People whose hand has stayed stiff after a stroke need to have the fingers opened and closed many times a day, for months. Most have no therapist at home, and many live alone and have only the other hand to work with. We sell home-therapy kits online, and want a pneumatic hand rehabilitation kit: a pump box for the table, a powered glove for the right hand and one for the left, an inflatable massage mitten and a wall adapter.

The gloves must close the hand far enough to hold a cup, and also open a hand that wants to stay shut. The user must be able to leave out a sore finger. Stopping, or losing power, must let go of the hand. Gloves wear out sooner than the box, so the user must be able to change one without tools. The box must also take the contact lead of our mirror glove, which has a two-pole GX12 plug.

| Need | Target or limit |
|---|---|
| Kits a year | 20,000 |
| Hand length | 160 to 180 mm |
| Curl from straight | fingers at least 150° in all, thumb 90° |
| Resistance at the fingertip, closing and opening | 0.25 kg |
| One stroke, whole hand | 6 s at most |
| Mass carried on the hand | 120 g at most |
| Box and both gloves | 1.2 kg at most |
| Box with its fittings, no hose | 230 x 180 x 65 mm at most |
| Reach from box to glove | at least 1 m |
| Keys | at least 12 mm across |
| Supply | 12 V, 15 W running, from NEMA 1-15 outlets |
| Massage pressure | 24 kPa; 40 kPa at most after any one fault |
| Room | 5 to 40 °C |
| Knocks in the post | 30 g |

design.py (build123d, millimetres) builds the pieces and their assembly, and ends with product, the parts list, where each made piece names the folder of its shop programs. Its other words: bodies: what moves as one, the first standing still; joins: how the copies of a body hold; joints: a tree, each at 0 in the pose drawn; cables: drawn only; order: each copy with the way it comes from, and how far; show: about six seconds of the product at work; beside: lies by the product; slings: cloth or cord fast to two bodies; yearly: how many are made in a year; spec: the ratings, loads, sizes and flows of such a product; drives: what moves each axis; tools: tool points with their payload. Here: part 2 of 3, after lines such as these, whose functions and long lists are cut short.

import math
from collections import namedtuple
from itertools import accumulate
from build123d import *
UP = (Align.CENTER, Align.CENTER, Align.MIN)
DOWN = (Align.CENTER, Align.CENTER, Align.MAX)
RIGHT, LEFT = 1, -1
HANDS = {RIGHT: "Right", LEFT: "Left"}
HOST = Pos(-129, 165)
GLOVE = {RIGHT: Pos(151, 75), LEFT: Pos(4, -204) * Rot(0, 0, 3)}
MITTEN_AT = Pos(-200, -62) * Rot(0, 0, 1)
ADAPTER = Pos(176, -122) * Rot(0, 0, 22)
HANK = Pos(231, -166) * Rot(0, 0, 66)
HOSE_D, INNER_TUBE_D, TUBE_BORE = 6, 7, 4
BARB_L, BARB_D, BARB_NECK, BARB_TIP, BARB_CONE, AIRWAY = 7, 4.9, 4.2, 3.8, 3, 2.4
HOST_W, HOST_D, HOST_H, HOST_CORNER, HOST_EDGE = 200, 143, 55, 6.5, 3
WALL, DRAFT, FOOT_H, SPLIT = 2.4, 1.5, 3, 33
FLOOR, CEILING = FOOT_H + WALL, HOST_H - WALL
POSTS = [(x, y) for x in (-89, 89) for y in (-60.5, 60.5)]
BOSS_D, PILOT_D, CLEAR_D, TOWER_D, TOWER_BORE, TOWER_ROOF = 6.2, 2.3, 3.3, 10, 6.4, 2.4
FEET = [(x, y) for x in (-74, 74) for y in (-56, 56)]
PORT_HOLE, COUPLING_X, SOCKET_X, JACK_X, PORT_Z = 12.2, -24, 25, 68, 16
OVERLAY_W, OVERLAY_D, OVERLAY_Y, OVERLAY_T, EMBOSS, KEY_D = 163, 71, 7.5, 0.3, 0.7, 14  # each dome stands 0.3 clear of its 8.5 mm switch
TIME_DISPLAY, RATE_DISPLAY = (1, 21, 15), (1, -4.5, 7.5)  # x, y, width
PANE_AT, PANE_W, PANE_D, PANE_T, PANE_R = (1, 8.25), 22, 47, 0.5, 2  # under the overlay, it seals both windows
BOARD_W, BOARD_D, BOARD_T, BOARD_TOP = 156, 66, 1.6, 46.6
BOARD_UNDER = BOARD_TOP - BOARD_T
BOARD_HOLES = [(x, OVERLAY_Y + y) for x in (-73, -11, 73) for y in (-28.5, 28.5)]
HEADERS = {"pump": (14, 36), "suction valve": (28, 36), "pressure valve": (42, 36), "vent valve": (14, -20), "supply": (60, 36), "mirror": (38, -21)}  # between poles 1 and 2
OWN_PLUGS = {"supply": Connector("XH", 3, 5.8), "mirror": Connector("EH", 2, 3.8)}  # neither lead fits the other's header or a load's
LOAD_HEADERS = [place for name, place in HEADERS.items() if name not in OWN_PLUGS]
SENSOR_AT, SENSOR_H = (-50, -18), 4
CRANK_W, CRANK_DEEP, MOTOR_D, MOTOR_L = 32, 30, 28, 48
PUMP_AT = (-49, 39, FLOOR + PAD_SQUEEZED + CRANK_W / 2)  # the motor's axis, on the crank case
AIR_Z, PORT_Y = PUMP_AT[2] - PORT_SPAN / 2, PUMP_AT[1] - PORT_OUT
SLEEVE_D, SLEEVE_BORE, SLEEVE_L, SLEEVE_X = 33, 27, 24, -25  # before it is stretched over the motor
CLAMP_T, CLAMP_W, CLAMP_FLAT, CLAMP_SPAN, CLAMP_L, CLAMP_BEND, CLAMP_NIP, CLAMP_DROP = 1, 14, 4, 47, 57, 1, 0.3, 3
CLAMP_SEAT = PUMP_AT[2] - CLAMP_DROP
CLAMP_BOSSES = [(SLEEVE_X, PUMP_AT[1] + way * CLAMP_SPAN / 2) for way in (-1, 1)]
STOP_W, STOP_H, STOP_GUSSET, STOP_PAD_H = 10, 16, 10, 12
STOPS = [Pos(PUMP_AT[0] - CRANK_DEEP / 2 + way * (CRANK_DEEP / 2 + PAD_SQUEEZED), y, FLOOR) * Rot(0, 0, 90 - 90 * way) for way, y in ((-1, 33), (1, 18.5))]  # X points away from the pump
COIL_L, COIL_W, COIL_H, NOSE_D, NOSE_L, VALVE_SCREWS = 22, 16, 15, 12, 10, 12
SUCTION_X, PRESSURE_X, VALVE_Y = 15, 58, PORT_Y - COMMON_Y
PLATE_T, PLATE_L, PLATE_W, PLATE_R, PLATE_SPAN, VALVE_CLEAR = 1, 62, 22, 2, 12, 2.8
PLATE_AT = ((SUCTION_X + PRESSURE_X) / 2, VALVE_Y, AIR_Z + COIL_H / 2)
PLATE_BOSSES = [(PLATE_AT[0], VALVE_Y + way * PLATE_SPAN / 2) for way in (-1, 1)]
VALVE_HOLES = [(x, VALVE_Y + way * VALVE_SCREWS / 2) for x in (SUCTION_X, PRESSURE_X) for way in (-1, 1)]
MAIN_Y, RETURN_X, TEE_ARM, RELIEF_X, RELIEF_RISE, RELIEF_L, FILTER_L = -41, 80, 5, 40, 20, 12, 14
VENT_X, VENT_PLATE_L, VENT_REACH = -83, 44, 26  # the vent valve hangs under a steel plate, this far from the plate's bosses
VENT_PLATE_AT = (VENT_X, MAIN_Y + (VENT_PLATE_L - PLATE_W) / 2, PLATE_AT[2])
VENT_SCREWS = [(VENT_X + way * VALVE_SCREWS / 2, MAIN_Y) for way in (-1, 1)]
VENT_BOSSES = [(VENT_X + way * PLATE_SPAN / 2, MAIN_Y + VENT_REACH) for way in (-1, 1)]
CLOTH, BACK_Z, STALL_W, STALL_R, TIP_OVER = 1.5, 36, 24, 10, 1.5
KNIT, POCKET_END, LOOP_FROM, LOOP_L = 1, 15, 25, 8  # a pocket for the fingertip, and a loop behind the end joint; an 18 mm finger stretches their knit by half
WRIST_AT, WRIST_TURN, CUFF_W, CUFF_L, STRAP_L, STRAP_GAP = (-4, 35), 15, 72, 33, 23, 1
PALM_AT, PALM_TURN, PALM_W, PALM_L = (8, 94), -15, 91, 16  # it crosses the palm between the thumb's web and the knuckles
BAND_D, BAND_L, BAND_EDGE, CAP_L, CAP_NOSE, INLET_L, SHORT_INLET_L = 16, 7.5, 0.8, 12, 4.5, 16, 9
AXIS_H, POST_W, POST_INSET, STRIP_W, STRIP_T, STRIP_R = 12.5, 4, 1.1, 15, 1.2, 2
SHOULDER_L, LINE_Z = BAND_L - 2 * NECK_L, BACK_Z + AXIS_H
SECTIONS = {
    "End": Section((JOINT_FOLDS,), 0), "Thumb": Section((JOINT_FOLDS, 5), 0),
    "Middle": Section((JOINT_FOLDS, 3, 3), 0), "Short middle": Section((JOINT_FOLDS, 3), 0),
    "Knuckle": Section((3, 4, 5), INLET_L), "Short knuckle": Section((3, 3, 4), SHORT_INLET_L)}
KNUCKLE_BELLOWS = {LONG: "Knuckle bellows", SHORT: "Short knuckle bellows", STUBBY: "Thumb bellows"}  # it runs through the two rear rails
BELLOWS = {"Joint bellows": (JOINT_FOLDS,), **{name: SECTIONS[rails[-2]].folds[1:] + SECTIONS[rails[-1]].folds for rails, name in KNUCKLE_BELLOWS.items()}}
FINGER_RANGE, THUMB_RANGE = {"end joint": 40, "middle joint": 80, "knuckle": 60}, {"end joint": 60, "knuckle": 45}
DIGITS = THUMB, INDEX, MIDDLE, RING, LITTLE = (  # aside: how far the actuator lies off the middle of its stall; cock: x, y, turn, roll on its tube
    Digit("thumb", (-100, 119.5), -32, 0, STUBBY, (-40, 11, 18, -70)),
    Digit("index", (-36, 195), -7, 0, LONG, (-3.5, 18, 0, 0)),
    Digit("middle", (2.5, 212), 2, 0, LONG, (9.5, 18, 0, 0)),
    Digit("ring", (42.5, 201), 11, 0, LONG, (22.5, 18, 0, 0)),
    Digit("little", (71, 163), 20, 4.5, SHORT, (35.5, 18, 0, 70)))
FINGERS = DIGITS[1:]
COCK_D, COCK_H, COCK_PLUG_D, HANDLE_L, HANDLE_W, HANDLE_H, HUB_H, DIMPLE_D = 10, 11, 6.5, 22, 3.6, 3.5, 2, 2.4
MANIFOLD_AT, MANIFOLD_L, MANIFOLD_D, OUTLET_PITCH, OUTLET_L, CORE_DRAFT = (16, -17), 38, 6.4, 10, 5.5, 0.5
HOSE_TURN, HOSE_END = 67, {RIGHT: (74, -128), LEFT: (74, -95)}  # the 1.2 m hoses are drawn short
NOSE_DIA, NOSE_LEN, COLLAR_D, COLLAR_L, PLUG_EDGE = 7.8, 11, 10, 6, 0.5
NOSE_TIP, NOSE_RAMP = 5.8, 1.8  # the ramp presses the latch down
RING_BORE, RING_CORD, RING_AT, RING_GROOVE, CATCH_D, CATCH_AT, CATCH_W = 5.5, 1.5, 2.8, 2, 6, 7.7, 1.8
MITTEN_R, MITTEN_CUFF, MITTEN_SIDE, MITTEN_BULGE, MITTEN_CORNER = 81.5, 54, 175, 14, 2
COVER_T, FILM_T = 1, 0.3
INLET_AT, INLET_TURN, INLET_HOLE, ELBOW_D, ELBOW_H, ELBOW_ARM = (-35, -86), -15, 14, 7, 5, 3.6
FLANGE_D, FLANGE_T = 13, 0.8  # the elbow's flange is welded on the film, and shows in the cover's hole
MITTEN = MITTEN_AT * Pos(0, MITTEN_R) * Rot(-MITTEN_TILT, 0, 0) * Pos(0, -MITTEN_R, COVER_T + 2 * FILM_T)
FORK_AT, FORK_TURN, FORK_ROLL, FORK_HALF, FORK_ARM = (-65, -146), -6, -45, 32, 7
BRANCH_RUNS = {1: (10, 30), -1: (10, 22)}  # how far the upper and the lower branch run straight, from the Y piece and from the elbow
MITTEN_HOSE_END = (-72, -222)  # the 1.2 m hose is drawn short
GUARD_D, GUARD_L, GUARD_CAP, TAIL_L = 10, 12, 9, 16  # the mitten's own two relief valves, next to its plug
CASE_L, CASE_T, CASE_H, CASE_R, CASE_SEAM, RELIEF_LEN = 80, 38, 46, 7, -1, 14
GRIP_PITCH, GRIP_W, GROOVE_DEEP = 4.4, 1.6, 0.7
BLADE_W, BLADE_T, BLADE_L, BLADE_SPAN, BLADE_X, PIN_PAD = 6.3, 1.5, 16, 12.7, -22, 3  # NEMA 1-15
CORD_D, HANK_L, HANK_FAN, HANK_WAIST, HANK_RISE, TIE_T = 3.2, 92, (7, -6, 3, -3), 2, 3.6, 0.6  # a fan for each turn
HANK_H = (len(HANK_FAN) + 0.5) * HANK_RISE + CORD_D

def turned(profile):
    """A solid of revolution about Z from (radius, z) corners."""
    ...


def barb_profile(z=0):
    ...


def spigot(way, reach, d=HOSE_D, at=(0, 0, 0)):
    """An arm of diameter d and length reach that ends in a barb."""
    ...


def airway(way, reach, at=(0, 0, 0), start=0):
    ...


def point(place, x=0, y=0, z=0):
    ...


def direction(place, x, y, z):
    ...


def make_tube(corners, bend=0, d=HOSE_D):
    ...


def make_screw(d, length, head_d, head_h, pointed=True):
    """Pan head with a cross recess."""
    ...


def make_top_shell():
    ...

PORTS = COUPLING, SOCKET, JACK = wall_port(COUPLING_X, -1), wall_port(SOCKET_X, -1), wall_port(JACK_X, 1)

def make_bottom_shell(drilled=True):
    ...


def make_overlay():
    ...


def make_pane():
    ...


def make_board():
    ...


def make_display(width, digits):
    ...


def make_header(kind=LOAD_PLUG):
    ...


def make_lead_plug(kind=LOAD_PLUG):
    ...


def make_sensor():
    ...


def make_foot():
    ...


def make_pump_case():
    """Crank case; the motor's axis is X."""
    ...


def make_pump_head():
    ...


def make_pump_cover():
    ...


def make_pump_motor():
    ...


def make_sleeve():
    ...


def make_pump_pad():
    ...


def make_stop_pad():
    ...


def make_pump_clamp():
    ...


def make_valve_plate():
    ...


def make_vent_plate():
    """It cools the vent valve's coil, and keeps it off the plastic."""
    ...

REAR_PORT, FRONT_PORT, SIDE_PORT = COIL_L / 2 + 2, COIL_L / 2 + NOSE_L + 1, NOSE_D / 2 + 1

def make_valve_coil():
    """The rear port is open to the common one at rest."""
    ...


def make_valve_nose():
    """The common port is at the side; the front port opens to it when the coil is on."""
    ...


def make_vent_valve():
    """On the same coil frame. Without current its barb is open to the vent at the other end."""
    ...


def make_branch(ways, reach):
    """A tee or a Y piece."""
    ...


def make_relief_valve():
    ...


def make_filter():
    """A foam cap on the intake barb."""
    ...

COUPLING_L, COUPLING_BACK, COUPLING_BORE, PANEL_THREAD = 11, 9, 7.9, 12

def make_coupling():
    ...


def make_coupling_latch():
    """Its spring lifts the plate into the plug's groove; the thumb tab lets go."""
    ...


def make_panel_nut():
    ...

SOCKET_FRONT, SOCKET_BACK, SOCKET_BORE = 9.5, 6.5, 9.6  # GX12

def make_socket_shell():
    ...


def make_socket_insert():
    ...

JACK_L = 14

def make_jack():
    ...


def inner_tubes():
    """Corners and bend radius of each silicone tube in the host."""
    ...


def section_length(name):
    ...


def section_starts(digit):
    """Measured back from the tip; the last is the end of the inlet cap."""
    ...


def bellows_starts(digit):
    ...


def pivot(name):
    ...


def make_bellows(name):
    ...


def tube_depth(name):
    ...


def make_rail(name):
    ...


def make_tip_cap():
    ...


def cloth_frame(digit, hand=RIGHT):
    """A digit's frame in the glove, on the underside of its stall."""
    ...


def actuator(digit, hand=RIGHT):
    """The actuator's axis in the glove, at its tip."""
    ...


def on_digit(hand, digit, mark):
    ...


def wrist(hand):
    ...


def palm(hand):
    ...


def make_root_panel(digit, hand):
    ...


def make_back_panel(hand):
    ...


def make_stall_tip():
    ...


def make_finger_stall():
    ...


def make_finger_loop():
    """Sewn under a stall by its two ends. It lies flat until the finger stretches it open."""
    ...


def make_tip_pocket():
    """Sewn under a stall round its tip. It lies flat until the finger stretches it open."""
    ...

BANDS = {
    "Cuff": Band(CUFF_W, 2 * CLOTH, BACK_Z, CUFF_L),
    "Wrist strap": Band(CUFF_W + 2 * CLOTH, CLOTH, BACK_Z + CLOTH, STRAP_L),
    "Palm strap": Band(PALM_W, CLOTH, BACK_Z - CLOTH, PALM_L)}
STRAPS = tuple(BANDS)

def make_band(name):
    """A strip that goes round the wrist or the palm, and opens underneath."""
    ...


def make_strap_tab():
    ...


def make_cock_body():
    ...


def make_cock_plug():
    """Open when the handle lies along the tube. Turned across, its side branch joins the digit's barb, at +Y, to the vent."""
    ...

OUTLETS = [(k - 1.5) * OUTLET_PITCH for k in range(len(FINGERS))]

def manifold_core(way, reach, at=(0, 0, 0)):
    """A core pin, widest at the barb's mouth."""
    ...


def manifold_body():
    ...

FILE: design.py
def make_manifold():
    with BuildPart() as manifold:
        add(manifold_body())
        add([manifold_core((way, 0, 0), MANIFOLD_L / 2) for way in (1, -1)], mode=Mode.SUBTRACT)
        add([manifold_core((0, 1, 0), OUTLET_L, (x, 0, 0)) for x in OUTLETS], mode=Mode.SUBTRACT)
    return manifold.part


def cock(digit, hand):
    x, y, turn, roll = digit.cock
    return Pos(hand * x, y, actuator(THUMB).position.Z if digit is THUMB else LINE_Z) * Rot(0, 0, hand * turn) * Rot(0, hand * roll, 0)


def manifold(hand):
    return Pos(hand * MANIFOLD_AT[0], MANIFOLD_AT[1], LINE_Z)


COCK_ARM = COCK_D / 2 + 0.5


def make_branch_tube(digit, hand):
    """From the inlet cap to the cock."""
    end, axis, tap = section_starts(digit)[-1], actuator(digit, hand), cock(digit, hand)
    lead = 1.5 if digit is THUMB else 3.5
    corners = [point(axis, y=tube_depth(digit.sections[-1]) - end), point(axis, y=-end - lead), point(tap, y=COCK_ARM + BARB_L + lead - 1), point(tap, y=COCK_ARM)]
    return make_tube(corners, 7)


def make_stub(shift):
    """From the manifold to a cock that stands shift to one side."""
    span = INDEX.cock[1] - MANIFOLD_AT[1] - COCK_ARM
    return make_tube([(0, OUTLET_L, 0), (0, OUTLET_L + BARB_L + 1.5, 0), (shift, span - BARB_L - 1.5, 0), (shift, span, 0)], 7)


def make_thumb_loop(hand):
    tap, comb = cock(THUMB, hand), manifold(hand)
    corner = point(tap, y=(MANIFOLD_AT[1] - THUMB.cock[1]) / math.cos(math.radians(THUMB.cock[2])))
    ends = [(point(tap, y=-COCK_ARM - run), point(comb, -hand * (MANIFOLD_L / 2 + run))) for run in (0, BARB_L + 1)]  # straight over both barbs
    return make_tube([ends[0][0], ends[1][0], (corner.X, corner.Y, (corner.Z + LINE_Z) / 2), ends[1][1], ends[0][1]], 20)


def hose_corners(hand):
    (end_x, end_y), low = HOSE_END[hand], COLLAR_D / 2
    return [point(manifold(hand), hand * MANIFOLD_L / 2), (hand * HOSE_TURN, MANIFOLD_AT[1], LINE_Z), (hand * end_x, end_y + 18, low), (hand * end_x, end_y, low)]


def plug_profile():
    """From the nose at z = 0 to the barb."""
    r, collar = NOSE_DIA / 2, NOSE_LEN + COLLAR_L
    grooves = [p for d, z, w in ((RING_BORE, RING_AT, RING_GROOVE), (CATCH_D, CATCH_AT, CATCH_W)) for p in ((r, z), (d / 2, z), (d / 2, z + w), (r, z + w))]
    return [(NOSE_TIP / 2, 0), (r, NOSE_RAMP), *grooves, (r, NOSE_LEN), (COLLAR_D / 2 - PLUG_EDGE, NOSE_LEN), (COLLAR_D / 2, NOSE_LEN + PLUG_EDGE),
            (COLLAR_D / 2, collar - PLUG_EDGE), (COLLAR_D / 2 - PLUG_EDGE, collar), *barb_profile(collar)]


def make_hose_plug():
    return turned([(AIRWAY / 2, 0), *plug_profile(), (AIRWAY / 2, NOSE_LEN + COLLAR_L + BARB_L)])


def make_o_ring():
    with BuildPart() as ring:
        Torus((RING_BORE + RING_CORD) / 2, RING_CORD / 2)
    return ring.part


# ---- Mitten. Six flat sheets of one outline, drawn empty: on each side of the plane z = 0, where the hand goes in, a lining, a film and a cover

def mitten_outline():
    """Round end, tapering sides and a bowed cuff."""
    corner = Vector(MITTEN_CUFF, -MITTEN_SIDE)
    angle = math.atan2(corner.Y, corner.X) + math.acos(MITTEN_R / corner.length)
    side = Vector(math.cos(angle), math.sin(angle)) * MITTEN_R
    with BuildSketch() as outline:
        with BuildLine():
            ThreePointArc(side, (0, MITTEN_R), (-side.X, side.Y))
            Line((-side.X, side.Y), (-corner.X, corner.Y))
            ThreePointArc((-corner.X, corner.Y), (0, -MITTEN_SIDE - MITTEN_BULGE), corner)
            Line(corner, side)
        make_face()
        fillet(outline.vertices().group_by(Axis.Y)[0], MITTEN_CORNER)
    return outline.sketch


def mitten_sheet(thickness, hole=0, side=1):
    outline = mitten_outline()
    with BuildPart() as sheet:
        with BuildSketch():
            add(outline)
            if hole:
                with Locations((side * INLET_AT[0], INLET_AT[1])):
                    Circle(hole / 2, mode=Mode.SUBTRACT)
        extrude(amount=thickness)
    return sheet.part


def make_mitten_cover(side):
    return mitten_sheet(COVER_T, INLET_HOLE, side)


def make_chamber_film():
    return mitten_sheet(FILM_T, TUBE_BORE)


def make_chamber_lining():
    """The wall that swells against the hand."""
    return mitten_sheet(FILM_T)


def make_elbow():
    with BuildPart() as elbow:
        Cylinder(FLANGE_D / 2, FLANGE_T, align=UP)
        Cylinder(ELBOW_D / 2, ELBOW_H + ELBOW_D / 2, align=UP)
        fillet(elbow.edges().sort_by(Axis.Z)[-1], 1.5)
        add(spigot((0, -1, 0), ELBOW_ARM, HOSE_D - 1, (0, 0, ELBOW_H)))
        add(airway((0, -1, 0), ELBOW_ARM, (0, 0, ELBOW_H)), mode=Mode.SUBTRACT)
        Cylinder(TUBE_BORE / 2, ELBOW_H + 1.6, align=UP, mode=Mode.SUBTRACT)
    return elbow.part


def elbow(side):
    return Pos(*INLET_AT, side * 2 * FILM_T) * Rot(0, 0, INLET_TURN) * Rot(0, 90 - 90 * side, 0)


FORK = Pos(*FORK_AT) * Rot(0, 0, FORK_TURN) * Rot(0, FORK_ROLL, 0)
FORK_WAYS = {side: Vector(side * math.sin(math.radians(FORK_HALF)), math.cos(math.radians(FORK_HALF))) for side in (1, -1)}


def make_mitten_branch(side):
    """From the Y piece to the elbow on the upper (1) or lower (-1) face."""
    arm, (run, lead) = FORK_WAYS[side], BRANCH_RUNS[side]
    corners = [point(FORK, *(arm * FORK_ARM)), point(FORK, *(arm * (FORK_ARM + run))), point(elbow(side), 0, -lead, ELBOW_H), point(elbow(side), 0, -ELBOW_ARM, ELBOW_H)]
    return make_tube(corners, 18 if side > 0 else 8)


def mitten_hose_corners():
    """From the Y piece down to the table."""
    (x, y), low = MITTEN_HOSE_END, COLLAR_D / 2
    return [point(MITTEN * FORK, y=-FORK_ARM), point(MITTEN * FORK, y=-30), point(MITTEN_AT, x, y + 18, low), point(MITTEN_AT, x, y, low)]


def make_mitten_relief():
    """In line, along Y; it blows off through the cap on top."""
    with BuildPart() as valve:
        Cylinder(GUARD_D / 2, GUARD_L, rotation=(90, 0, 0))
        Cylinder(GUARD_D / 2 - 1, GUARD_CAP, align=UP)
        chamfer(valve.edges().sort_by(Axis.Z)[-1], 0.6)
        add([spigot((0, way, 0), GUARD_L / 2) for way in (1, -1)])
        add([airway((0, way, 0), GUARD_L / 2) for way in (1, -1)], mode=Mode.SUBTRACT)
        with Locations((0, 0, GUARD_CAP)):
            Cylinder(1.5, 3, align=DOWN, mode=Mode.SUBTRACT)  # vent
    return valve.part


GUARDS = [MITTEN_AT * Pos(*MITTEN_HOSE_END, COLLAR_D / 2) * Pos(0, -GUARD_L / 2 - k * (GUARD_L + TAIL_L)) for k in range(2)]  # each with a tail behind it
TAIL = [(0, -GUARD_L / 2, 0), (0, -GUARD_L / 2 - TAIL_L, 0)]


def plug_on(place, corners):
    """The plug in the end of a hose that runs toward -y."""
    return place * Pos(Vector(corners[-1])) * Rot(-90, 0, 0) * Pos(0, 0, -NOSE_LEN - COLLAR_L)


# ---- Adapter

RELIEF_END = (CASE_L / 2 + RELIEF_LEN, CASE_SEAM, CASE_H / 2)


def adapter_body(inset):
    with BuildPart() as body:
        with Locations((0, 0, CASE_H / 2)):
            Box(CASE_L - 2 * inset, CASE_T - 2 * inset, CASE_H - 2 * inset)
        fillet(body.edges().filter_by(Axis.Z).group_by(Axis.Y)[-1], CASE_R + 3 - inset)
        fillet(body.edges().filter_by(Axis.Z).group_by(Axis.Y)[0], CASE_R - inset)
        fillet(body.faces().filter_by(Axis.Z).edges(), CASE_R - 2 - inset)
    return body.part


def make_adapter_case():
    with BuildPart() as case:
        add(adapter_body(0))
        with Locations((0, CASE_SEAM, CASE_H / 2)):  # the weld seam
            Box(CASE_L + 2, GROOVE_DEEP, CASE_H + 2, mode=Mode.SUBTRACT)
        for z in (0, CASE_H):  # grip ribs, which run round the edges
            with Locations((0, CASE_T / 3, z)), GridLocations(GRIP_PITCH, 1, 13, 1):
                Box(GRIP_W, CASE_T / 2, 2 * CASE_R, mode=Mode.SUBTRACT)
            with Locations((CASE_L / 6, -CASE_T / 3, z)), GridLocations(GRIP_PITCH, 1, 8, 1):
                Box(GRIP_W, CASE_T / 2.5, 2 * CASE_R, mode=Mode.SUBTRACT)
        add(adapter_body(GROOVE_DEEP))
        with BuildSketch(Plane.XZ.offset(CASE_T / 2)):  # the pins' pad
            with Locations((BLADE_X, CASE_H / 2)):
                RectangleRounded(22, 34, 4)
        extrude(amount=PIN_PAD, taper=10)
        with BuildSketch(Plane.XZ.offset(CASE_T / 2)):  # the label's recess
            with Locations((CASE_L / 6, CASE_H / 2)):
                RectangleRounded(36, 28, 2)
        extrude(amount=-0.4, mode=Mode.SUBTRACT)
        ribs = [p for k in range(5) for r in [4.6 - 0.35 * k] for p in ((r, 2.8 * k), (r, 2.8 * k + 1.7), (r - 1, 2.8 * k + 1.7), (r - 1, 2.8 * (k + 1)))]
        add(Plane((CASE_L / 2 - 0.6, *RELIEF_END[1:]), z_dir=(1, 0, 0)) * turned([(0, 0), *ribs, (0, RELIEF_LEN)]))  # strain relief
    return case.part


def make_blade():
    with BuildPart() as blade:
        with BuildSketch() as outline:
            Rectangle(BLADE_W, BLADE_L, align=(Align.CENTER, Align.MAX))
            fillet(outline.vertices().group_by(Axis.Y)[0], 2)
            with Locations((0, 4 - BLADE_L)):
                Circle(1.6, mode=Mode.SUBTRACT)
        extrude(amount=BLADE_T / 2, both=True)
    return blade.part


DC_PLUG = HANK * Pos(-9, 21, 25) * Rot(0, 0, -48)
DC_GRIP, DC_TAIL = 20, 12


def make_dc_grip():
    """The angled plug's moulding; the cord leaves along X."""
    ribs = [p for k in range(4) for r in [4.2 - 0.4 * k] for p in ((r - 1, DC_GRIP + 3 * k), (r - 1, DC_GRIP + 3 * k + 1), (r, DC_GRIP + 3 * k + 1), (r, DC_GRIP + 3 * k + 3))]
    with BuildPart() as grip:
        add(Plane.YZ * turned([(0, 0), (4.9, 0), (4.4, DC_GRIP), *ribs, (0, DC_GRIP + DC_TAIL)]))
        with Locations((0, 0, 6)):
            Cylinder(5.4, 16, align=DOWN)
        fillet(grip.edges().sort_by(Axis.Z)[-1], 1)
    return grip.part


def make_dc_barrel():
    return turned([(1.05, -10), (2.75, -10), (2.75, -19.5), (2.3, -20), (1.05, -20)])  # 5.5 x 2.1


def cord_points():
    """From the strain relief, round the hank's turns from the top down, and up to the plug."""
    half, z, step = HANK_L / 2, TIE_T + HANK_H - CORD_D / 2, HANK_RISE / 8
    hank = [(61, 16, z + 3), (49, 7, z + 1), (28, 5, z)]
    for k, fan in enumerate(HANK_FAN):
        reach = half - 3 * (k % 2)
        for way in (-1, 1):
            loop = [(0, HANK_WAIST), (0.3 * reach, HANK_WAIST + 2.5), (0.8 * reach, 9.5), (reach, 0), (0.8 * reach, -9.5), (0.3 * reach, -HANK_WAIST - 2.5)]
            for (x, y), drop in zip(loop, (0.6, 1, 0.4, 0.4, 1, 0.6)):
                hank.append((way * x, -way * y + fan * (x / reach) ** 2, z))
                z -= drop * step
    low = z - HANK_RISE / 2
    hank += [(0, HANK_WAIST, z), (-11, 8, z - 0.5), (-17, 25, low), (-31, 31, low), (-38, 14, low), (-18, -2, low), (0, -HANK_WAIST, low),
             (17, -7, low), (40, -20, low), (54, -24, 6), (58, -31, 16), (46, -31, 24), (30, -19, 25)]
    return [point(ADAPTER, *RELIEF_END), *[point(HANK, *p) for p in hank], point(DC_PLUG, DC_GRIP + DC_TAIL)]


def make_cord():
    corners, leave = cord_points(), direction(ADAPTER, 1, 0, 0)
    with BuildPart() as cord:
        with BuildLine() as path:
            Spline(*corners, tangents=(leave, direction(DC_PLUG, -1, 0, 0)), tangent_scalars=(1, 1))
        with BuildSketch(Plane(corners[0], z_dir=leave)):
            Circle(CORD_D / 2)
        sweep(path=Wire([path.edge().trim(k / 24, (k + 1) / 24) for k in range(24)]))
    return cord.part


def make_cord_tie():
    with BuildPart() as tie:
        with BuildSketch(Plane.YZ):
            with Locations((0, HANK_H / 2 + TIE_T)):
                RectangleRounded(2 * (HANK_WAIST + TIE_T) + CORD_D, HANK_H + 2 * TIE_T, CORD_D / 2 + TIE_T)
                RectangleRounded(2 * HANK_WAIST + CORD_D, HANK_H, CORD_D / 2, mode=Mode.SUBTRACT)
        extrude(amount=1.5, both=True)
        for turn in (-18, 14):  # its twisted ends
            with Locations(Pos(0, -HANK_WAIST - (CORD_D + TIE_T) / 2, HANK_H - 3) * Rot(0, 0, 232 + turn)):
                Box(16, 2.4, TIE_T, align=(Align.MIN, Align.CENTER, Align.CENTER))
    return tie.part


# ---- Which copy goes where

EVERY = [(hand, digit) for hand in HANDS for digit in DIGITS]
COPIES = {
    **{f"{name} rail": [(hand, digit) for hand, digit in EVERY if name in digit.sections] for name in SECTIONS},
    "Joint bellows": [(hand, digit, k) for hand, digit in EVERY for k in range(len(digit.sections) - 1)],
    **{name: [(hand, digit, len(rails) - 1) for hand, digit in EVERY if digit.sections == rails] for rails, name in KNUCKLE_BELLOWS.items()},
    **{name: EVERY for name in ("Tip cap", "Stall tip", "Tip pocket", "Finger loop", "Cock body", "Cock plug")},
    "Finger stall": [(hand, digit) for hand in HANDS for digit in FINGERS],
    "Outer stub": [(hand, digit) for hand in HANDS for digit in (INDEX, LITTLE)],
    "Inner stub": [(hand, digit) for hand in HANDS for digit in (MIDDLE, RING)],
    **{name: [(hand,) for hand in HANDS] for name in (*STRAPS, "Manifold")},
    "Strap tab": [(hand, strap) for strap in STRAPS[1:] for hand in HANDS]}


def under_stall(hand, digit):
    return GLOVE[hand] * cloth_frame(digit, hand)


def section_places(name):
    return [on_digit(hand, digit, section_starts(digit)[digit.sections.index(name)]) for hand, digit in COPIES[f"{name} rail"]]


def bellows_places(name):
    return [on_digit(hand, digit, bellows_starts(digit)[k]) for hand, digit, k in COPIES[name]]


def stub_places(name):
    outlets = [(hand, hand * OUTLETS[FINGERS.index(digit)]) for hand, digit in COPIES[name]]
    return [GLOVE[hand] * manifold(hand) * Pos(x) * Rot(0, 180 * (x < 0), 0) for hand, x in outlets]


PUMP = HOST * Pos(*PUMP_AT)
VALVES = [HOST * Pos(x, VALVE_Y, AIR_Z) for x in (SUCTION_X, PRESSURE_X)]
VENT = Pos(VENT_X, MAIN_Y, AIR_Z) * Rot(0, 0, 90)  # barb to the right, tags to the rear
TEES = [HOST * Pos(x, MAIN_Y, AIR_Z) * Rot(turn, 0, 0) for x, turn in ((SUCTION_X, 0), (COUPLING_X, 180), (SENSOR_AT[0], 0), (RELIEF_X, 90))]
PLUGS = [*[plug_on(GLOVE[hand], hose_corners(hand)) for hand in HANDS], plug_on(GUARDS[-1], TAIL)]
BACK = {hand: GLOVE[hand] * Pos(0, 0, BACK_Z - CLOTH) for hand in HANDS}
OVER = Rot(0, 180, 0)

if __name__ == "__main__":
    tubes = {name: make_tube(corners, bend, INNER_TUBE_D) for name, (corners, bend) in inner_tubes().items()}
    bellows, rails = {name: make_bellows(name) for name in BELLOWS}, {name: make_rail(name) for name in SECTIONS}
    stall_tip, finger_stall, pocket, tip_cap = make_stall_tip(), make_finger_stall(), make_tip_pocket(), make_tip_cap()
    bands, strap_tab, finger_loop = {name: make_band(name) for name in BANDS}, make_strap_tab(), make_finger_loop()
    long_screw, short_screw, valve_screw = make_screw(2.9, 13, 5.5, 2.4), make_screw(2.2, 6.5, 4.2, 1.8), make_screw(2.5, 4, 5, 2, False)
    mount_screw = make_screw(2.9, 9.5, 5.5, 2.4)
    foot, nut, header, lead_plug, coil, nose = make_foot(), make_panel_nut(), make_header(), make_lead_plug(), make_valve_coil(), make_valve_nose()
    tee, stop_pad = make_branch([(1, 0, 0), (-1, 0, 0), (0, 1, 0)], TEE_ARM), make_stop_pad()
    cock_body, cock_plug, comb, plug, o_ring = make_cock_body(), make_cock_plug(), make_manifold(), make_hose_plug(), make_o_ring()
    outer_stub, inner_stub = (make_stub(digit.cock[0] - MANIFOLD_AT[0] - OUTLETS[FINGERS.index(digit)]) for digit in (LITTLE, RING))
    film, lining, mitten_elbow, blade = make_chamber_film(), make_chamber_lining(), make_elbow(), make_blade()
    guard, tail = make_mitten_relief(), make_tube(TAIL)
    assembly = Compound(children=[
        HOST * make_bottom_shell(),  # Bottom shell-1
        HOST * make_top_shell(),  # Top shell-1
        HOST * Pos(0, 0, HOST_H - OVERLAY_T) * make_overlay(),  # Overlay-1
        HOST * Pos(*PANE_AT, HOST_H - OVERLAY_T - PANE_T) * make_pane(),  # Display pane-1
        *[HOST * Pos(x, y, SPLIT - TOWER_ROOF) * OVER * long_screw for x, y in POSTS],  # Case screw
        *[HOST * Pos(x, y, FOOT_H) * foot for x, y in FEET],  # Foot
        HOST * Pos(0, 0, BOARD_UNDER) * make_board(),  # Control board-1
        *[HOST * Pos(x, y, BOARD_UNDER) * OVER * short_screw for x, y in BOARD_HOLES],  # Board screw
        HOST * Pos(*TIME_DISPLAY[:2], BOARD_TOP) * make_display(TIME_DISPLAY[2], 2),  # Time display-1
        HOST * Pos(*RATE_DISPLAY[:2], BOARD_TOP) * make_display(RATE_DISPLAY[2], 1),  # Rate display-1
        HOST * Pos(*SENSOR_AT, BOARD_UNDER) * make_sensor(),  # Pressure sensor-1
        *[HOST * Pos(x, y, BOARD_UNDER) * header for x, y in LOAD_HEADERS],  # Header
        *[HOST * Pos(x, y, BOARD_UNDER) * lead_plug for x, y in LOAD_HEADERS],  # Lead plug
        HOST * Pos(*HEADERS["supply"], BOARD_UNDER) * make_header(OWN_PLUGS["supply"]),  # Supply header-1
        HOST * Pos(*HEADERS["supply"], BOARD_UNDER) * make_lead_plug(OWN_PLUGS["supply"]),  # Supply plug-1
        HOST * Pos(*HEADERS["mirror"], BOARD_UNDER) * make_header(OWN_PLUGS["mirror"]),  # Mirror header-1
        HOST * Pos(*HEADERS["mirror"], BOARD_UNDER) * make_lead_plug(OWN_PLUGS["mirror"]),  # Mirror plug-1
        PUMP * make_pump_case(),  # Pump case-1
        PUMP * make_pump_head(),  # Pump head-1
        PUMP * make_pump_cover(),  # Pump cover-1
        PUMP * make_pump_motor(),  # Pump motor-1
        HOST * Pos(SLEEVE_X, *PUMP_AT[1:]) * Rot(0, 90, 0) * make_sleeve(),  # Pump sleeve-1
        HOST * Pos(PUMP_AT[0] - CRANK_DEEP / 2, PUMP_AT[1] - CRANK_W / 2, FLOOR) * make_pump_pad(),  # Pump pad-1
        *[HOST * place * Pos(0.1, 0, STOP_H - STOP_PAD_H / 2) * Rot(0, -90, 0) * stop_pad for place in STOPS],  # Stop pad
        HOST * Pos(SLEEVE_X, PUMP_AT[1], CLAMP_SEAT) * make_pump_clamp(),  # Pump clamp-1
        *[HOST * Pos(x, y, CLAMP_SEAT + CLAMP_T) * mount_screw for x, y in CLAMP_BOSSES],  # Mount screw
        *[HOST * Pos(x, y, PLATE_AT[2] + PLATE_T) * mount_screw for x, y in PLATE_BOSSES + VENT_BOSSES],  # Mount screw
        HOST * Pos(*PLATE_AT) * make_valve_plate(),  # Valve plate-1
        *[HOST * Pos(x, y, PLATE_AT[2] + PLATE_T) * valve_screw for x, y in VALVE_HOLES + VENT_SCREWS],  # Valve screw
        HOST * Pos(*VENT_PLATE_AT) * make_vent_plate(),  # Vent plate-1
        HOST * VENT * make_vent_valve(),  # Vent valve-1
        *[place * coil for place in VALVES],  # Valve coil
        *[place * nose for place in VALVES],  # Valve nose
        VALVES[0] * Pos(0, FRONT_PORT) * Rot(-90, 0, 0) * make_filter(),  # Intake filter-1
        *[place * tee for place in TEES],  # Tee
        HOST * Pos(RELIEF_X, MAIN_Y, AIR_Z + RELIEF_RISE) * OVER * make_relief_valve(),  # Relief valve-1
        HOST * tubes["Suction tube"],  # Suction tube-1
        HOST * tubes["Pressure tube"],  # Pressure tube-1
        HOST * tubes["Return tube"],  # Return tube-1
        HOST * tubes["Return link"],  # Return link-1
        HOST * tubes["Vent link"],  # Vent link-1
        HOST * tubes["Vacuum link"],  # Vacuum link-1
        HOST * tubes["Main link"],  # Main link-1
        HOST * tubes["Outlet link"],  # Outlet link-1
        HOST * tubes["Sensor link"],  # Sensor link-1
        HOST * tubes["Relief link"],  # Relief link-1
        HOST * tubes["Sensor tube"],  # Sensor tube-1
        HOST * COUPLING * make_coupling(),  # Coupling-1
        HOST * COUPLING * make_coupling_latch(),  # Coupling latch-1
        HOST * SOCKET * Pos(0, 0, -WALL) * make_socket_shell(),  # Mirror socket-1
        HOST * SOCKET * Pos(0, 0, -WALL) * make_socket_insert(),  # Mirror socket insert-1
        HOST * JACK * make_jack(),  # Jack-1
        *[HOST * place * Pos(0, 0, z) * nut for place, z in zip(PORTS, (-WALL - 2, 0, -WALL - 2))],  # Panel nut
        BACK[RIGHT] * make_back_panel(RIGHT),  # Right back panel-1
        BACK[RIGHT] * make_root_panel(THUMB, RIGHT),  # Right thumb panel-1

        BACK[RIGHT] * make_root_panel(INDEX, RIGHT),  # Right index panel-1
        BACK[RIGHT] * make_root_panel(MIDDLE, RIGHT),  # Right middle panel-1
        BACK[RIGHT] * make_root_panel(RING, RIGHT),  # Right ring panel-1
        BACK[RIGHT] * make_root_panel(LITTLE, RIGHT),  # Right little panel-1
        BACK[LEFT] * make_back_panel(LEFT),  # Left back panel-1
        BACK[LEFT] * make_root_panel(THUMB, LEFT),  # Left thumb panel-1
        BACK[LEFT] * make_root_panel(INDEX, LEFT),  # Left index panel-1
        BACK[LEFT] * make_root_panel(MIDDLE, LEFT),  # Left middle panel-1
        BACK[LEFT] * make_root_panel(RING, LEFT),  # Left ring panel-1
        BACK[LEFT] * make_root_panel(LITTLE, LEFT),  # Left little panel-1
        *[under_stall(*key) * stall_tip for key in EVERY],  # Stall tip
        *[under_stall(*key) * finger_stall for key in COPIES["Finger stall"]],  # Finger stall
        *[under_stall(*key) * OVER * pocket for key in EVERY],  # Tip pocket
        *[under_stall(*key) * OVER * finger_loop for key in EVERY],  # Finger loop
        *[GLOVE[hand] * wrist(hand) * bands["Cuff"] for hand in HANDS],  # Cuff
        *[GLOVE[hand] * wrist(hand) * bands["Wrist strap"] for hand in HANDS],  # Wrist strap
        *[GLOVE[hand] * wrist(hand) * Pos(0, -STRAP_L / 2) * strap_tab for hand in HANDS],  # Strap tab
        *[GLOVE[hand] * palm(hand) * bands["Palm strap"] for hand in HANDS],  # Palm strap
        *[GLOVE[hand] * palm(hand) * Pos(0, -PALM_L / 2) * strap_tab for hand in HANDS],  # Strap tab
        *[on_digit(*key, CAP_L) * tip_cap for key in EVERY],  # Tip cap
        *[place * rails["End"] for place in section_places("End")],  # End rail
        *[place * rails["Thumb"] for place in section_places("Thumb")],  # Thumb rail
        *[place * rails["Middle"] for place in section_places("Middle")],  # Middle rail
        *[place * rails["Short middle"] for place in section_places("Short middle")],  # Short middle rail
        *[place * rails["Knuckle"] for place in section_places("Knuckle")],  # Knuckle rail
        *[place * rails["Short knuckle"] for place in section_places("Short knuckle")],  # Short knuckle rail
        *[place * bellows["Joint bellows"] for place in bellows_places("Joint bellows")],  # Joint bellows
        *[place * bellows["Knuckle bellows"] for place in bellows_places("Knuckle bellows")],  # Knuckle bellows
        *[place * bellows["Short knuckle bellows"] for place in bellows_places("Short knuckle bellows")],  # Short knuckle bellows
        *[place * bellows["Thumb bellows"] for place in bellows_places("Thumb bellows")],  # Thumb bellows
        *[GLOVE[hand] * cock(digit, hand) * cock_body for hand, digit in EVERY],  # Cock body
        *[GLOVE[hand] * cock(digit, hand) * cock_plug for hand, digit in EVERY],  # Cock plug
        GLOVE[RIGHT] * make_branch_tube(THUMB, RIGHT),  # Right thumb tube-1
        GLOVE[RIGHT] * make_branch_tube(INDEX, RIGHT),  # Right index tube-1
        GLOVE[RIGHT] * make_branch_tube(MIDDLE, RIGHT),  # Right middle tube-1
        GLOVE[RIGHT] * make_branch_tube(RING, RIGHT),  # Right ring tube-1
        GLOVE[RIGHT] * make_branch_tube(LITTLE, RIGHT),  # Right little tube-1
        GLOVE[LEFT] * make_branch_tube(THUMB, LEFT),  # Left thumb tube-1
        GLOVE[LEFT] * make_branch_tube(INDEX, LEFT),  # Left index tube-1
        GLOVE[LEFT] * make_branch_tube(MIDDLE, LEFT),  # Left middle tube-1
        GLOVE[LEFT] * make_branch_tube(RING, LEFT),  # Left ring tube-1
        GLOVE[LEFT] * make_branch_tube(LITTLE, LEFT),  # Left little tube-1
        *[place * outer_stub for place in stub_places("Outer stub")],  # Outer stub
        *[place * inner_stub for place in stub_places("Inner stub")],  # Inner stub
        *[GLOVE[hand] * manifold(hand) * comb for hand in HANDS],  # Manifold
        GLOVE[RIGHT] * make_thumb_loop(RIGHT),  # Right thumb loop-1
        GLOVE[LEFT] * make_thumb_loop(LEFT),  # Left thumb loop-1
        GLOVE[RIGHT] * make_tube(hose_corners(RIGHT), 22),  # Right hose-1
        GLOVE[LEFT] * make_tube(hose_corners(LEFT), 22),  # Left hose-1
        *[place * plug for place in PLUGS],  # Hose plug
        *[place * Pos(0, 0, RING_AT + RING_GROOVE / 2) * o_ring for place in PLUGS],  # Plug seal
        MITTEN * Pos(0, 0, 2 * FILM_T) * make_mitten_cover(1),  # Upper cover-1
        MITTEN * OVER * Pos(0, 0, 2 * FILM_T) * make_mitten_cover(-1),  # Lower cover-1
        *[MITTEN * Pos(0, 0, z) * film for z in (FILM_T, -2 * FILM_T)],  # Chamber film
        *[MITTEN * Pos(0, 0, z) * lining for z in (0, -FILM_T)],  # Chamber lining
        *[MITTEN * elbow(side) * mitten_elbow for side in (1, -1)],  # Elbow
        MITTEN * make_mitten_branch(1),  # Upper branch-1
        MITTEN * make_mitten_branch(-1),  # Lower branch-1
        MITTEN * FORK * make_branch([*FORK_WAYS.values(), (0, -1, 0)], FORK_ARM),  # Y piece-1
        Location() * make_tube(mitten_hose_corners(), 40),  # Mitten hose-1
        *[place * guard for place in GUARDS],  # Mitten relief valve
        *[place * tail for place in GUARDS],  # Mitten tail
        ADAPTER * make_adapter_case(),  # Adapter-1
        *[ADAPTER * Pos(BLADE_X, -CASE_T / 2 - PIN_PAD, (CASE_H + way * BLADE_SPAN) / 2) * blade for way in (-1, 1)],  # Mains pin
        DC_PLUG * make_dc_grip(),  # DC plug-1
        DC_PLUG * make_dc_barrel(),  # DC barrel-1
        Location() * make_cord(),  # Adapter lead-1
        HANK * make_cord_tie(),  # Cord tie-1
    ])


# ---- The product

def one(piece, *key):
    """The name of the copy of a piece that serves this hand, digit or station."""
    return f"{piece}-{COPIES[piece].index(key) + 1}"


def several(piece, count):
    return [f"{piece}-{k + 1}" for k in range(count)]


def xyz(v):
    return [round(c, 3) for c in v]


def put(copies, way, travel=30):
    return {"put": [copies] if isinstance(copies, str) else copies, "from": xyz(way), "travel": travel}


def thread_in(copy):
    return {"put": [copy], "in_place": "threaded"}


def made(name, material, finish, **words):
    return {name: {"folder": name.lower().replace(" ", "_"), "material": material, "finish": finish, **words}}


def bought(name, what, material, finish, **words):
    return {name: {"bought": what, "material": material, "finish": finish, **words}}


def thread(male, z0, z1, d=PANEL_THREAD, pitch=1, x=0, y=0):
    return {"male": male, "d": d, "pitch": pitch, "from": [x, y, z0], "to": [x, y, z1]}


def cable(d, finish, points, first, final):
    """A lead or thread through points on the frame, leaving along first and arriving along final."""
    points = [Vector(p) for p in points]
    ways = [Vector(first), *[(c - b).normalized() + (b - a).normalized() for a, b, c in zip(points, points[1:], points[2:])], Vector(final)]
    return {"d": d, "finish": finish, "through": [["frame", xyz(p), xyz(way.normalized())] for p, way in zip(points, ways)]}


ABOVE, BELOW = (0, 0, 1), (0, 0, -1)
IVORY, BLUE, BAND_BLUE, BLACK, GREY, FILM_GREY = "#ece8dc plastic", "#2a62b8 fabric", "#2456d6 plastic", "#17171a plastic", "#a3aebb fabric", "#a3aebb plastic"
PUMP_UNIT = "diaphragm pressure and vacuum pump, brushed 12 V 8 W, 5 l/min, +150 / -80 kPa"
VALVE_UNIT = "miniature 3/2 solenoid air valve 12 V 2 W, 4 mm barbs"
COIL_THREADS = [thread(False, COIL_H / 2, COIL_H / 2 - 4, 2.5, 0.45, y=way * VALVE_SCREWS / 2) for way in (-1, 1)]
COUPLING_UNIT = "quick coupling socket, 1/8 inch flow, thumb latch, panel mount, 4 mm barb"
SOCKET_UNIT = "GX12 screw-ring panel socket, 2 pins, 5 A"
COCK_UNIT = "three-way plug cock, 4 mm barbs, quarter turn between stops, vents its outlet when shut"
ADAPTER_UNIT = "plug-in power supply 100-240 V to 12 V, 2 A, 24 W, double insulated, NEMA 1-15, lead with angled 5.5 x 2.1 plug"
BLACK_TUBES = [*[f"{side} {part}" for side in HANDS.values() for part in (*[f"{digit.name} tube" for digit in DIGITS], "thumb loop", "hose")],
               "Outer stub", "Inner stub", "Upper branch", "Lower branch", "Mitten hose", "Mitten tail"]

pieces = {
    **made("Bottom shell", "ABS", IVORY), **made("Top shell", "ABS", IVORY), **made("Overlay", "PC", "#c6c3ca plastic"),
    **made("Control board", "FR4", "green plastic"), **made("Pump sleeve", "silicone", "black rubber"), **made("Pump pad", "foam", "black foam"),
    **made("Stop pad", "foam", "black foam"), **made("Display pane", "PC", "clear"),
    **made("Pump clamp", "galvanised steel DX51D", "zinc steel"), **made("Valve plate", "galvanised steel DX51D", "zinc steel"),
    **made("Vent plate", "galvanised steel DX51D", "zinc steel"),
    "Case screw": {"bought": "TAPPING 2.9x13"}, "Mount screw": {"bought": "TAPPING 2.9x9.5"}, "Board screw": {"bought": "TAPPING 2.2x6.5"},
    "Valve screw": {"bought": "ISO7045 M2.5x4"},  # set with threadlocker
    "Foot": {"bought": "FOOT 10x3"}, "Plug seal": {"bought": "ORING 5.5x1.5", "material": "rubber NBR"},
    **bought("Time display", "LED display 0.36 inch, 2 digits, red, common cathode", "epoxy", "#4a0d12 plastic", grams=2),
    **bought("Rate display", "LED display 0.36 inch, 1 digit, red, common cathode", "epoxy", "#4a0d12 plastic", grams=1),
    **bought("Pressure sensor", "gauge pressure sensor -100 to 200 kPa, 5 V, analogue, 4 mm barb", "PPS", BLACK, grams=1),
    **bought("Header", "JST XH header B2B-XH-A, 2 poles, 3 A", "PA6", "white plastic", grams=0.3),
    **bought("Lead plug", "JST XH plug XHP-2 with crimped contacts, 3 A", "PA6", "white plastic", grams=0.3),
    **bought("Pump case", PUMP_UNIT, "PA6-GF30", BLACK, grams=45), **bought("Pump head", PUMP_UNIT, "PP", "#e8b91c plastic", grams=18),
    **bought("Pump cover", PUMP_UNIT, "PA6-GF30", BLACK, grams=10), **bought("Pump motor", PUMP_UNIT, "steel", "zinc steel", grams=115),
    **bought("Valve coil", VALVE_UNIT, "steel", "zinc steel", grams=22, threads=COIL_THREADS),
    **bought("Vent valve", "miniature 2/2 solenoid air valve, normally open, 12 V 2 W, -100 to 200 kPa, 4 mm barb", "steel", "zinc steel", grams=22, threads=COIL_THREADS),
    **bought("Valve nose", VALVE_UNIT, "acetal (POM)", "white plastic", grams=2),
    **bought("Intake filter", "push-on intake filter, open-cell foam, 4 mm", "foam", "dark grey foam", grams=0.3),
    **bought("Tee", "barbed tee 4 mm", "acetal (POM)", "white plastic"), **bought("Y piece", "barbed Y piece 4 mm", "acetal (POM)", "white plastic"),
    **bought("Relief valve", "spring relief valve, opens at 140 kPa, 4 mm barb", "acetal (POM)", "white plastic", grams=3),
    **bought("Mitten relief valve", "in-line spring relief valve, opens at 28 kPa, passes 5 l/min at 32 kPa, 4 mm barbs", "acetal (POM)", BLACK),
    **bought("Coupling", COUPLING_UNIT, "brass, chrome plated", "chrome", threads=[thread(True, 0, -COUPLING_BACK)]),
    **bought("Coupling latch", COUPLING_UNIT, "stainless steel 304", "stainless steel"),
    **bought("Mirror socket", SOCKET_UNIT, "zinc alloy, nickel plated", "nickel", grams=5.2, threads=[thread(True, 0, SOCKET_FRONT)]),
    **bought("Mirror socket insert", SOCKET_UNIT, "phenolic", BLACK, grams=0.8),
    **bought("Jack", "DC barrel socket, panel 5.5 x 2.1, M12, 24 V 3 A", "PA6-GF30", BLACK, grams=2.6, threads=[thread(True, 0, -JACK_L)]),
    **bought("Panel nut", "panel nut M12 x 1", "brass, nickel plated", "nickel", grams=1, threads=[thread(False, 0, 2)]),
    **made("Tip cap", "PVC", BAND_BLUE), **made("Tip pocket", "fabric", BLUE), **made("Finger loop", "fabric", BLUE),
    **made("Stall tip", "fabric", BLUE, flexible=True), **made("Finger stall", "fabric", BLUE, flexible=True),
    **made("Cuff", "fabric", "#1c1b1b fabric"), **made("Wrist strap", "fabric", BLUE), **made("Palm strap", "fabric", BLUE), **made("Strap tab", "fabric", "#1c1b1b fabric"),
    **made("Manifold", "acetal (POM)", BLACK), **made("Hose plug", "brass C360", "nickel"),
    **bought("Cock body", COCK_UNIT, "acetal (POM)", "white plastic"), **bought("Cock plug", COCK_UNIT, "HDPE", "white plastic"),
    **made("Upper cover", "fabric", GREY), **made("Lower cover", "fabric", GREY),
    **made("Chamber film", "PVC", FILM_GREY, flexible=True), **made("Chamber lining", "PVC", FILM_GREY, flexible=True),  # soft sheet; the lining is flocked toward the hand
    **bought("Elbow", "weldable elbow nozzle, 13 mm flange, 4 mm barb", "PVC", "#8d9298 plastic"),
    **bought("Adapter", ADAPTER_UNIT, "PC-ABS V0", BLACK, grams=110), **bought("Mains pin", ADAPTER_UNIT, "brass, nickel plated", "nickel"),
    **bought("DC plug", ADAPTER_UNIT, "PVC", BLACK), **bought("DC barrel", ADAPTER_UNIT, "brass, nickel plated", "nickel"),
    **bought("Adapter lead", ADAPTER_UNIT, "PVC", BLACK, flexible=True), **bought("Cord tie", "twist tie", "PVC", "#d3222a plastic", flexible=True)}
for name, (series, poles, _) in OWN_PLUGS.items():
    pieces |= bought(f"{name.title()} header", f"JST {series} header B{poles}B-{series}-A, {poles} poles, 3 A", "PA6", "white plastic", grams=0.5)
    pieces |= bought(f"{name.title()} plug", f"JST {series} plug, {poles} poles, with two crimped contacts, 3 A", "PA6", "white plastic", grams=0.4)
for name in inner_tubes():
    pieces |= bought(name, f"silicone tube 7 x 4, cut for the {name.lower()}", "silicone", "#e4e6e3 rubber", flexible=True, tube=INNER_TUBE_D)
for name in BLACK_TUBES:
    pieces |= bought(name, f"PU tube 6 x 4, cut for the {name.lower()}", "TPU", BLACK, flexible=True, tube=HOSE_D)
for name in BELLOWS:  # bellows (93 Shore A), rails and tip caps (85 Shore A) are soft medical PVC, solvent-cemented to each other and to the tubes
    pieces |= made(name, "PVC", BLACK, flexible=True)
for name in SECTIONS:
    pieces |= made(f"{name} rail", "PVC", BAND_BLUE)
for side in HANDS.values():  # the blue cloth has a woven face, and doesn't stretch along the digits; the black panel and the cuff do
    pieces |= made(f"{side} back panel", "fabric", "#1c1b1b fabric")
    for digit in DIGITS:
        pieces |= made(f"{side} {digit.name} panel", "fabric", BLUE, flexible=True)

# The host
PUMP_PARTS = ["Pump case-1", "Pump head-1", "Pump cover-1", "Pump motor-1"]
PIPING = {"Suction tube": ("Pump head-1", "Valve nose-1"), "Pressure tube": ("Pump head-1", "Valve nose-2"), "Vacuum link": ("Valve coil-1", "Tee-1"),
          "Return tube": ("Valve nose-2", "Tee-4"), "Return link": ("Tee-4", "Tee-1"), "Relief link": ("Tee-4", "Relief valve-1"),
          "Main link": ("Tee-1", "Tee-2"), "Outlet link": ("Tee-2", "Coupling-1"),
          "Sensor link": ("Tee-2", "Tee-3"), "Vent link": ("Tee-3", "Vent valve-1"), "Sensor tube": ("Tee-3", "Pressure sensor-1")}
HEADER_COPIES = [*several("Header", len(LOAD_HEADERS)), "Supply header-1", "Mirror header-1"]
LEAD_PLUGS = [*several("Lead plug", len(LOAD_HEADERS)), "Supply plug-1", "Mirror plug-1"]
ON_BOARD = ["Time display-1", "Rate display-1", "Pressure sensor-1", *HEADER_COPIES]
joins = [
    ["Overlay-1", "Top shell-1", "glue"], ["Pump pad-1", "Bottom shell-1", "glue"], ["Pump sleeve-1", "Pump motor-1", "press"], ["Intake filter-1", "Valve nose-1", "press"],
    ["Display pane-1", "Top shell-1", "glue"], ["Overlay-1", "Display pane-1", "glue"], *[[pad, "Bottom shell-1", "glue"] for pad in several("Stop pad", len(STOPS))],
    *[[foot, "Bottom shell-1", "glue"] for foot in several("Foot", len(FEET))], *[[part, "Control board-1", "solder"] for part in ON_BOARD],
    *[[*pair, "press"] for pair in zip(LEAD_PLUGS, HEADER_COPIES)],
    *[[f"{tube}-1", end, "press"] for tube, ends in PIPING.items() for end in ends]]
front, rear = direction(COUPLING, 0, 0, 1), direction(JACK, 0, 0, 1)
VALVE_SCREW_COPIES = several("Valve screw", len(VALVE_HOLES) + len(VENT_SCREWS))
MOUNT_SCREW_COPIES = several("Mount screw", len(CLAMP_BOSSES + PLATE_BOSSES + VENT_BOSSES))
order = [
    {"put": ["Bottom shell-1"]}, put(several("Foot", len(FEET)), BELOW, 10),
    put(["Coupling-1", "Coupling latch-1"], front), put("Panel nut-1", -front, 18), put(["Mirror socket-1", "Mirror socket insert-1"], -front, 14), put("Panel nut-2", front),
    put("Jack-1", rear), put("Panel nut-3", -rear, 20), put(["Pump pad-1", *several("Stop pad", len(STOPS))], ABOVE, 40),
    {"group": "pump", "steps": [{"put": PUMP_PARTS}, put("Pump sleeve-1", (1, 0, 0), 50), put("Suction tube-1", (1, 0, 0))]},
    put("@pump", ABOVE, 45), put("Pump clamp-1", ABOVE),
    {"group": "valves", "steps": [
        {"put": ["Valve plate-1"]}, put(["Valve coil-1", "Valve nose-1"], BELOW), put(["Valve coil-2", "Valve nose-2"], BELOW),
        put(VALVE_SCREW_COPIES[:len(VALVE_HOLES)], ABOVE), put("Intake filter-1", (0, 1, 0))]},
    {"put": ["@valves"], "path": [[BARB_L + 0.3, 0, 0], [0, 0, 40]]}, put(MOUNT_SCREW_COPIES[:-len(VENT_BOSSES)], ABOVE),
    thread_in("Pressure tube-1"), put("Vacuum link-1", (0, -1, 0), 12), put("Tee-1", (0, -1, 0), 10), put("Return link-1", (1, 0, 0), 12), put("Tee-4", (1, 0, 0), 10),
    thread_in("Return tube-1"), put("Relief link-1", ABOVE, 12), put("Relief valve-1", ABOVE, 10),
    put("Main link-1", (-1, 0, 0), 12), put("Tee-2", (-1, 0, 0), 10), thread_in("Outlet link-1"), put("Sensor link-1", (-1, 0, 0), 12), put("Tee-3", (-1, 0, 0), 10),
    {"group": "vent", "steps": [{"put": ["Vent plate-1"]}, put("Vent valve-1", BELOW), put(VALVE_SCREW_COPIES[len(VALVE_HOLES):], ABOVE)]},
    put("@vent", ABOVE, 40), put(MOUNT_SCREW_COPIES[-len(VENT_BOSSES):], ABOVE), thread_in("Vent link-1"), thread_in("Sensor tube-1"),
    {"group": "lid", "steps": [
        {"put": ["Top shell-1"]},
        {"group": "board", "steps": [{"put": ["Control board-1"]}, put(ON_BOARD[:2], ABOVE), put(ON_BOARD[2:], BELOW)]},
        put("@board", BELOW), put(several("Board screw", len(BOARD_HOLES)), BELOW), put("Display pane-1", ABOVE), put("Overlay-1", ABOVE),
        put(LEAD_PLUGS, BELOW)]},
    put("@lid", ABOVE, 40),  # the leads and the sensor's tube go on with the lid tilted up, and it then swings shut
    put(several("Case screw", len(POSTS)), BELOW, 45)]

# The gloves. Strips and cloth keep their length while the bellows above them grow, so the whole actuator arches. It has no pins.
# Closing: 120 kPa on 145 mm2 give 17.4 N, 13.25 above the middle of the cloth: 0.23 N m, and 0.27 at the relief valve's 140 kPa.
#   At full curl the folds take 0.07 of that, and the fingertip's lever is a third shorter.
# Opening: at -70 kPa the bellows pull with 10.2 N; the cloth puckers, and they act 23 above the wearer's joints: 0.23 N m, and 0.26 at -80 kPa.
# The strips bend too, so all folds share a curl of 180 degrees: on top each opens by 2.4 (3 on the little finger), of the 4.5 at which it lies flat.
# The skin over the joints grows by 25 in a full curl; black panel and cuff stretch and slip forward by that much.
RATED, PEAK, STROKE_SECONDS, WORKING_BAR, HINGE_DROP = 0.23, 0.26, 5, 1.2, 3.8
GRASP = 0.7  # the share of the full curl that closes the hand round a cup
bodies, joints, drives, slings, flows, tools = {"frame": ["Bottom shell-1"]}, [], [], [], [], []


def ranges(digit):
    return THUMB_RANGE if digit is THUMB else FINGER_RANGE


def joint_name(hand, digit, joint):
    """The digits are numbered as on a fingerprint card: 1 to 5 from the right thumb, 6 to 10 from the left."""
    return f"{joint} {EVERY.index((hand, digit)) + 1}"


def root_panel(hand, digit):
    return f"{HANDS[hand]} {digit.name} panel-1"


def add_digit(hand, digit):
    """Lists a digit's links, joints, drives and joins, from the back of the hand to the tip. Gives the steps that build it on its root panel."""
    side, key = HANDS[hand], (hand, digit)
    links = [*[f"{joint_name(*key, joint)} link" for joint in ranges(digit)], "frame"]
    hoses = [one(KNUCKLE_BELLOWS[digit.sections] if joint == "knuckle" else "Joint bellows", *key, k) for k, joint in enumerate(ranges(digit))]
    rails = [one("Tip cap", *key), *[one(f"{name} rail", *key) for name in digit.sections]]
    root, pocket, loop = root_panel(*key), one("Tip pocket", *key), one("Finger loop", *key)
    cloths = [*[one(name, *key) for name in ("Stall tip", "Finger stall") if key in COPIES[name]], root]
    for k, (joint, limit) in reversed(list(enumerate(ranges(digit).items()))):
        name, place = joint_name(*key, joint), on_digit(*key, section_starts(digit)[k] + pivot(digit.sections[k]))
        bodies[links[k]] = [rails[k], *hoses[k - 1:k]]
        joints.append({"name": name, "type": "hinge", "on": links[k + 1], "moves": links[k], "at": xyz(point(place, z=-HINGE_DROP)), "axis": xyz(direction(place, -1, 0, 0)),
                       "range": [0, limit], "flexes": hoses[k], "lifted": True})
        drives.append({"joint": name, "by": [hoses[k], rails[k]], "rated": RATED, "peak": PEAK, "speed": round(limit / STROKE_SECONDS)})
        joins.extend(join for rail in rails[k:k + 2] for join in ([hoses[k], rail, "glue"], [cloths[k], rail, "sew"]))
        slings.append([cloths[k], links[k + 1], links[k]])
    for link, cloth, hold in zip(links, cloths, (pocket, loop)):
        bodies[link] += [cloth, hold]
        joins.append([hold, cloth, "sew"])
    # A finger's stall is zigzagged to its root panel through the rail's strip
    joins.extend([[*cloths[:2], "sew"], [root, f"{side} back panel-1", "sew"]])
    if digit is not LITTLE:
        joins.extend([[rails[-1], f"{side} back panel-1", "sew"], [root, root_panel(hand, DIGITS[DIGITS.index(digit) + 1]), "sew"]])

    body, plug, tube, tap = one("Cock body", *key), one("Cock plug", *key), f"{side} {digit.name} tube-1", joint_name(hand, digit, "cock")
    place = GLOVE[hand] * cock(digit, hand)
    bodies[f"{tap} handle"] = [plug]  # shut from 45 degrees on; neighbours can all be turned to 70, and one of them rolled aside on its tubes to go right across
    joints.append({"name": tap, "type": "hinge", "on": "frame", "moves": f"{tap} handle", "at": xyz(place.position), "axis": xyz(direction(place, *ABOVE)), "range": [0, 90], "holds_by": [plug, body]})
    joins.extend([[tube, rails[-1], "glue"], [tube, body, "press"], [feed(*key), body, "press"], [feed(*key), one("Manifold", hand), "press"]])
    flows.append({"of": "air", "bar": WORKING_BAR, "in": xyz(point(PLUGS[hand == LEFT], z=1)), "out": xyz(point(on_digit(*key, CAP_L / 2))), "open": {tap: 0}, "shut": {tap: 90}, "bore": 1.8})
    out, forward = direction(on_digit(*key, 0), *ABOVE), direction(on_digit(*key, 0), 0, 1, 0)
    steps = [*[put(cloth, out, 15) for cloth in cloths[-2::-1]], put(rails[-1], out)]
    for name, hose, rail in zip(digit.sections[::-1], hoses[::-1], rails[-2::-1]):  # the loose bellows is sucked flat to pass the eyes; it springs open, and cement is wicked into each eye
        steps += [put(hose, forward, round(section_length(name))), put(rail, forward, 45)]
    return [*steps, put([pocket, loop], -out, 5), put(tube, -forward, 8), put([body, plug], direction(place, 0, -1, 0), 12)]


def feed(hand, digit):
    """The tube between the manifold and a digit's cock."""
    return f"{HANDS[hand]} thumb loop-1" if digit is THUMB else one("Outer stub" if digit in (INDEX, LITTLE) else "Inner stub", hand, digit)


def plug_steps(k, hose):
    joins.append([hose, f"Hose plug-{k}", "press"])
    way = direction(PLUGS[k - 1], 0, 0, -1)
    return [put(f"Hose plug-{k}", way, 15), put(f"Plug seal-{k}", way, 10)]


for k, (hand, side) in enumerate(HANDS.items(), 1):
    back, cuff, strap, palm_strap, comb_copy = f"{side} back panel-1", *(one(name, hand) for name in (*STRAPS, "Manifold"))
    wrist_tab, palm_tab = (one("Strap tab", hand, name) for name in STRAPS[1:])
    elbow_way, behind, outward = direction(GLOVE[hand] * wrist(hand), 0, -1, 0), direction(GLOVE[hand], 0, -1, 0), direction(GLOVE[hand], hand, 0, 0)
    joins += [[cuff, back, "sew"], [strap, cuff, "sew"], [palm_strap, back, "sew"], [f"{side} hose-1", comb_copy, "press"],
              [wrist_tab, strap, "sew"], [palm_tab, palm_strap, "sew"]]  # each tab is sewn to one end of its strap, hooked on the other
    order += [{"group": f"{side} glove", "steps": [
        {"put": [back]}, *[put(root_panel(hand, digit), ABOVE, 15) for digit in DIGITS], *[step for digit in DIGITS for step in add_digit(hand, digit)],
        put(palm_strap, BELOW, 40), put(cuff, elbow_way, 40), put(strap, elbow_way, 40), put([wrist_tab, palm_tab], BELOW, 10),
        put([feed(hand, digit) for digit in FINGERS], behind, 15), put(comb_copy, behind, 15), thread_in(feed(hand, THUMB)),
        put(f"{side} hose-1", outward, 15), *plug_steps(k, f"{side} hose-1")]}, put(f"@{side} glove", ABOVE, 60)]
    tools.append({"on": one("Tip cap", hand, MIDDLE), "at": xyz(point(on_digit(hand, MIDDLE, POCKET_END / 2), z=-AXIS_H)), "payload_kg": 0.25})  # a stiff finger's resistance, estimated

# The mitten and the adapter. The controller ends the mitten's stroke at 24 kPa, by the pressure sensor;
# in a glove's mode, or if the controller fails, either of the mitten's own two relief valves blows off all that the pump gives at 32 kPa.
MITTEN_PARTS = [*[f"{name}-1" for name in ("Upper cover", "Lower cover", "Upper branch", "Lower branch", "Y piece", "Mitten hose")],
                *several("Mitten relief valve", len(GUARDS)), *several("Mitten tail", len(GUARDS)),
                *several("Chamber lining", 2), *several("Chamber film", 2), *several("Elbow", 2), "Hose plug-3", "Plug seal-3"]
ADAPTER_PARTS = ["Adapter-1", *several("Mains pin", 2), "Adapter lead-1", "DC plug-1", "DC barrel-1"]
for k, cover, branch in ((1, "Upper cover-1", "Upper branch-1"), (2, "Lower cover-1", "Lower branch-1")):
    joins += [[f"Chamber lining-{k}", f"Chamber film-{k}", "weld"], [f"Elbow-{k}", f"Chamber film-{k}", "weld"], [cover, f"Chamber film-{k}", "sew"],  # radio-frequency welds, 4 wide
              [branch, f"Elbow-{k}", "press"], [branch, "Y piece-1", "press"]]
    flows.append({"of": "air", "bar": 0.24, "in": xyz(point(PLUGS[2], z=RING_AT)), "out": xyz(point(MITTEN * elbow(3 - 2 * k), z=TUBE_BORE / 2)), "bore": 1.8})  # to the mouth of the empty chamber
joins += [[*several("Chamber lining", 2), "weld"], *[[f"Mitten {tube}", f"Mitten relief valve-{k}", "press"] for tube, k in (("hose-1", 1), ("tail-1", 1), ("tail-1", 2), ("tail-2", 2))],
          ["Mitten hose-1", "Y piece-1", "press"], ["Cord tie-1", "Adapter lead-1", "tie"]]


def chamber(k, outward):
    """The elbow is welded on the flat film. Then film and lining are welded together all round their edge, and tried for leaks."""
    return {"group": f"chamber {k}", "steps": [{"put": [f"Chamber film-{k}"]}, put(f"Elbow-{k}", outward), put(f"Chamber lining-{k}", -outward)]}


def cover_on(cover, side):
    """Its hole is hooked over the elbow's barb."""
    outward, aside = direction(MITTEN, 0, 0, side), direction(MITTEN * elbow(side), 0, -BARB_L / 2, 0)
    return {"put": [cover], "path": [xyz(outward), xyz(aside), xyz(outward * 20)]}


# The two chambers are welded to each other, and the covers sewn on, in a 6 mm margin outside the chambers' own welds.
# That seam leaves the cuff and the last 45 mm of each side open, for a hand of 250 round.
face_up = direction(MITTEN, *ABOVE)
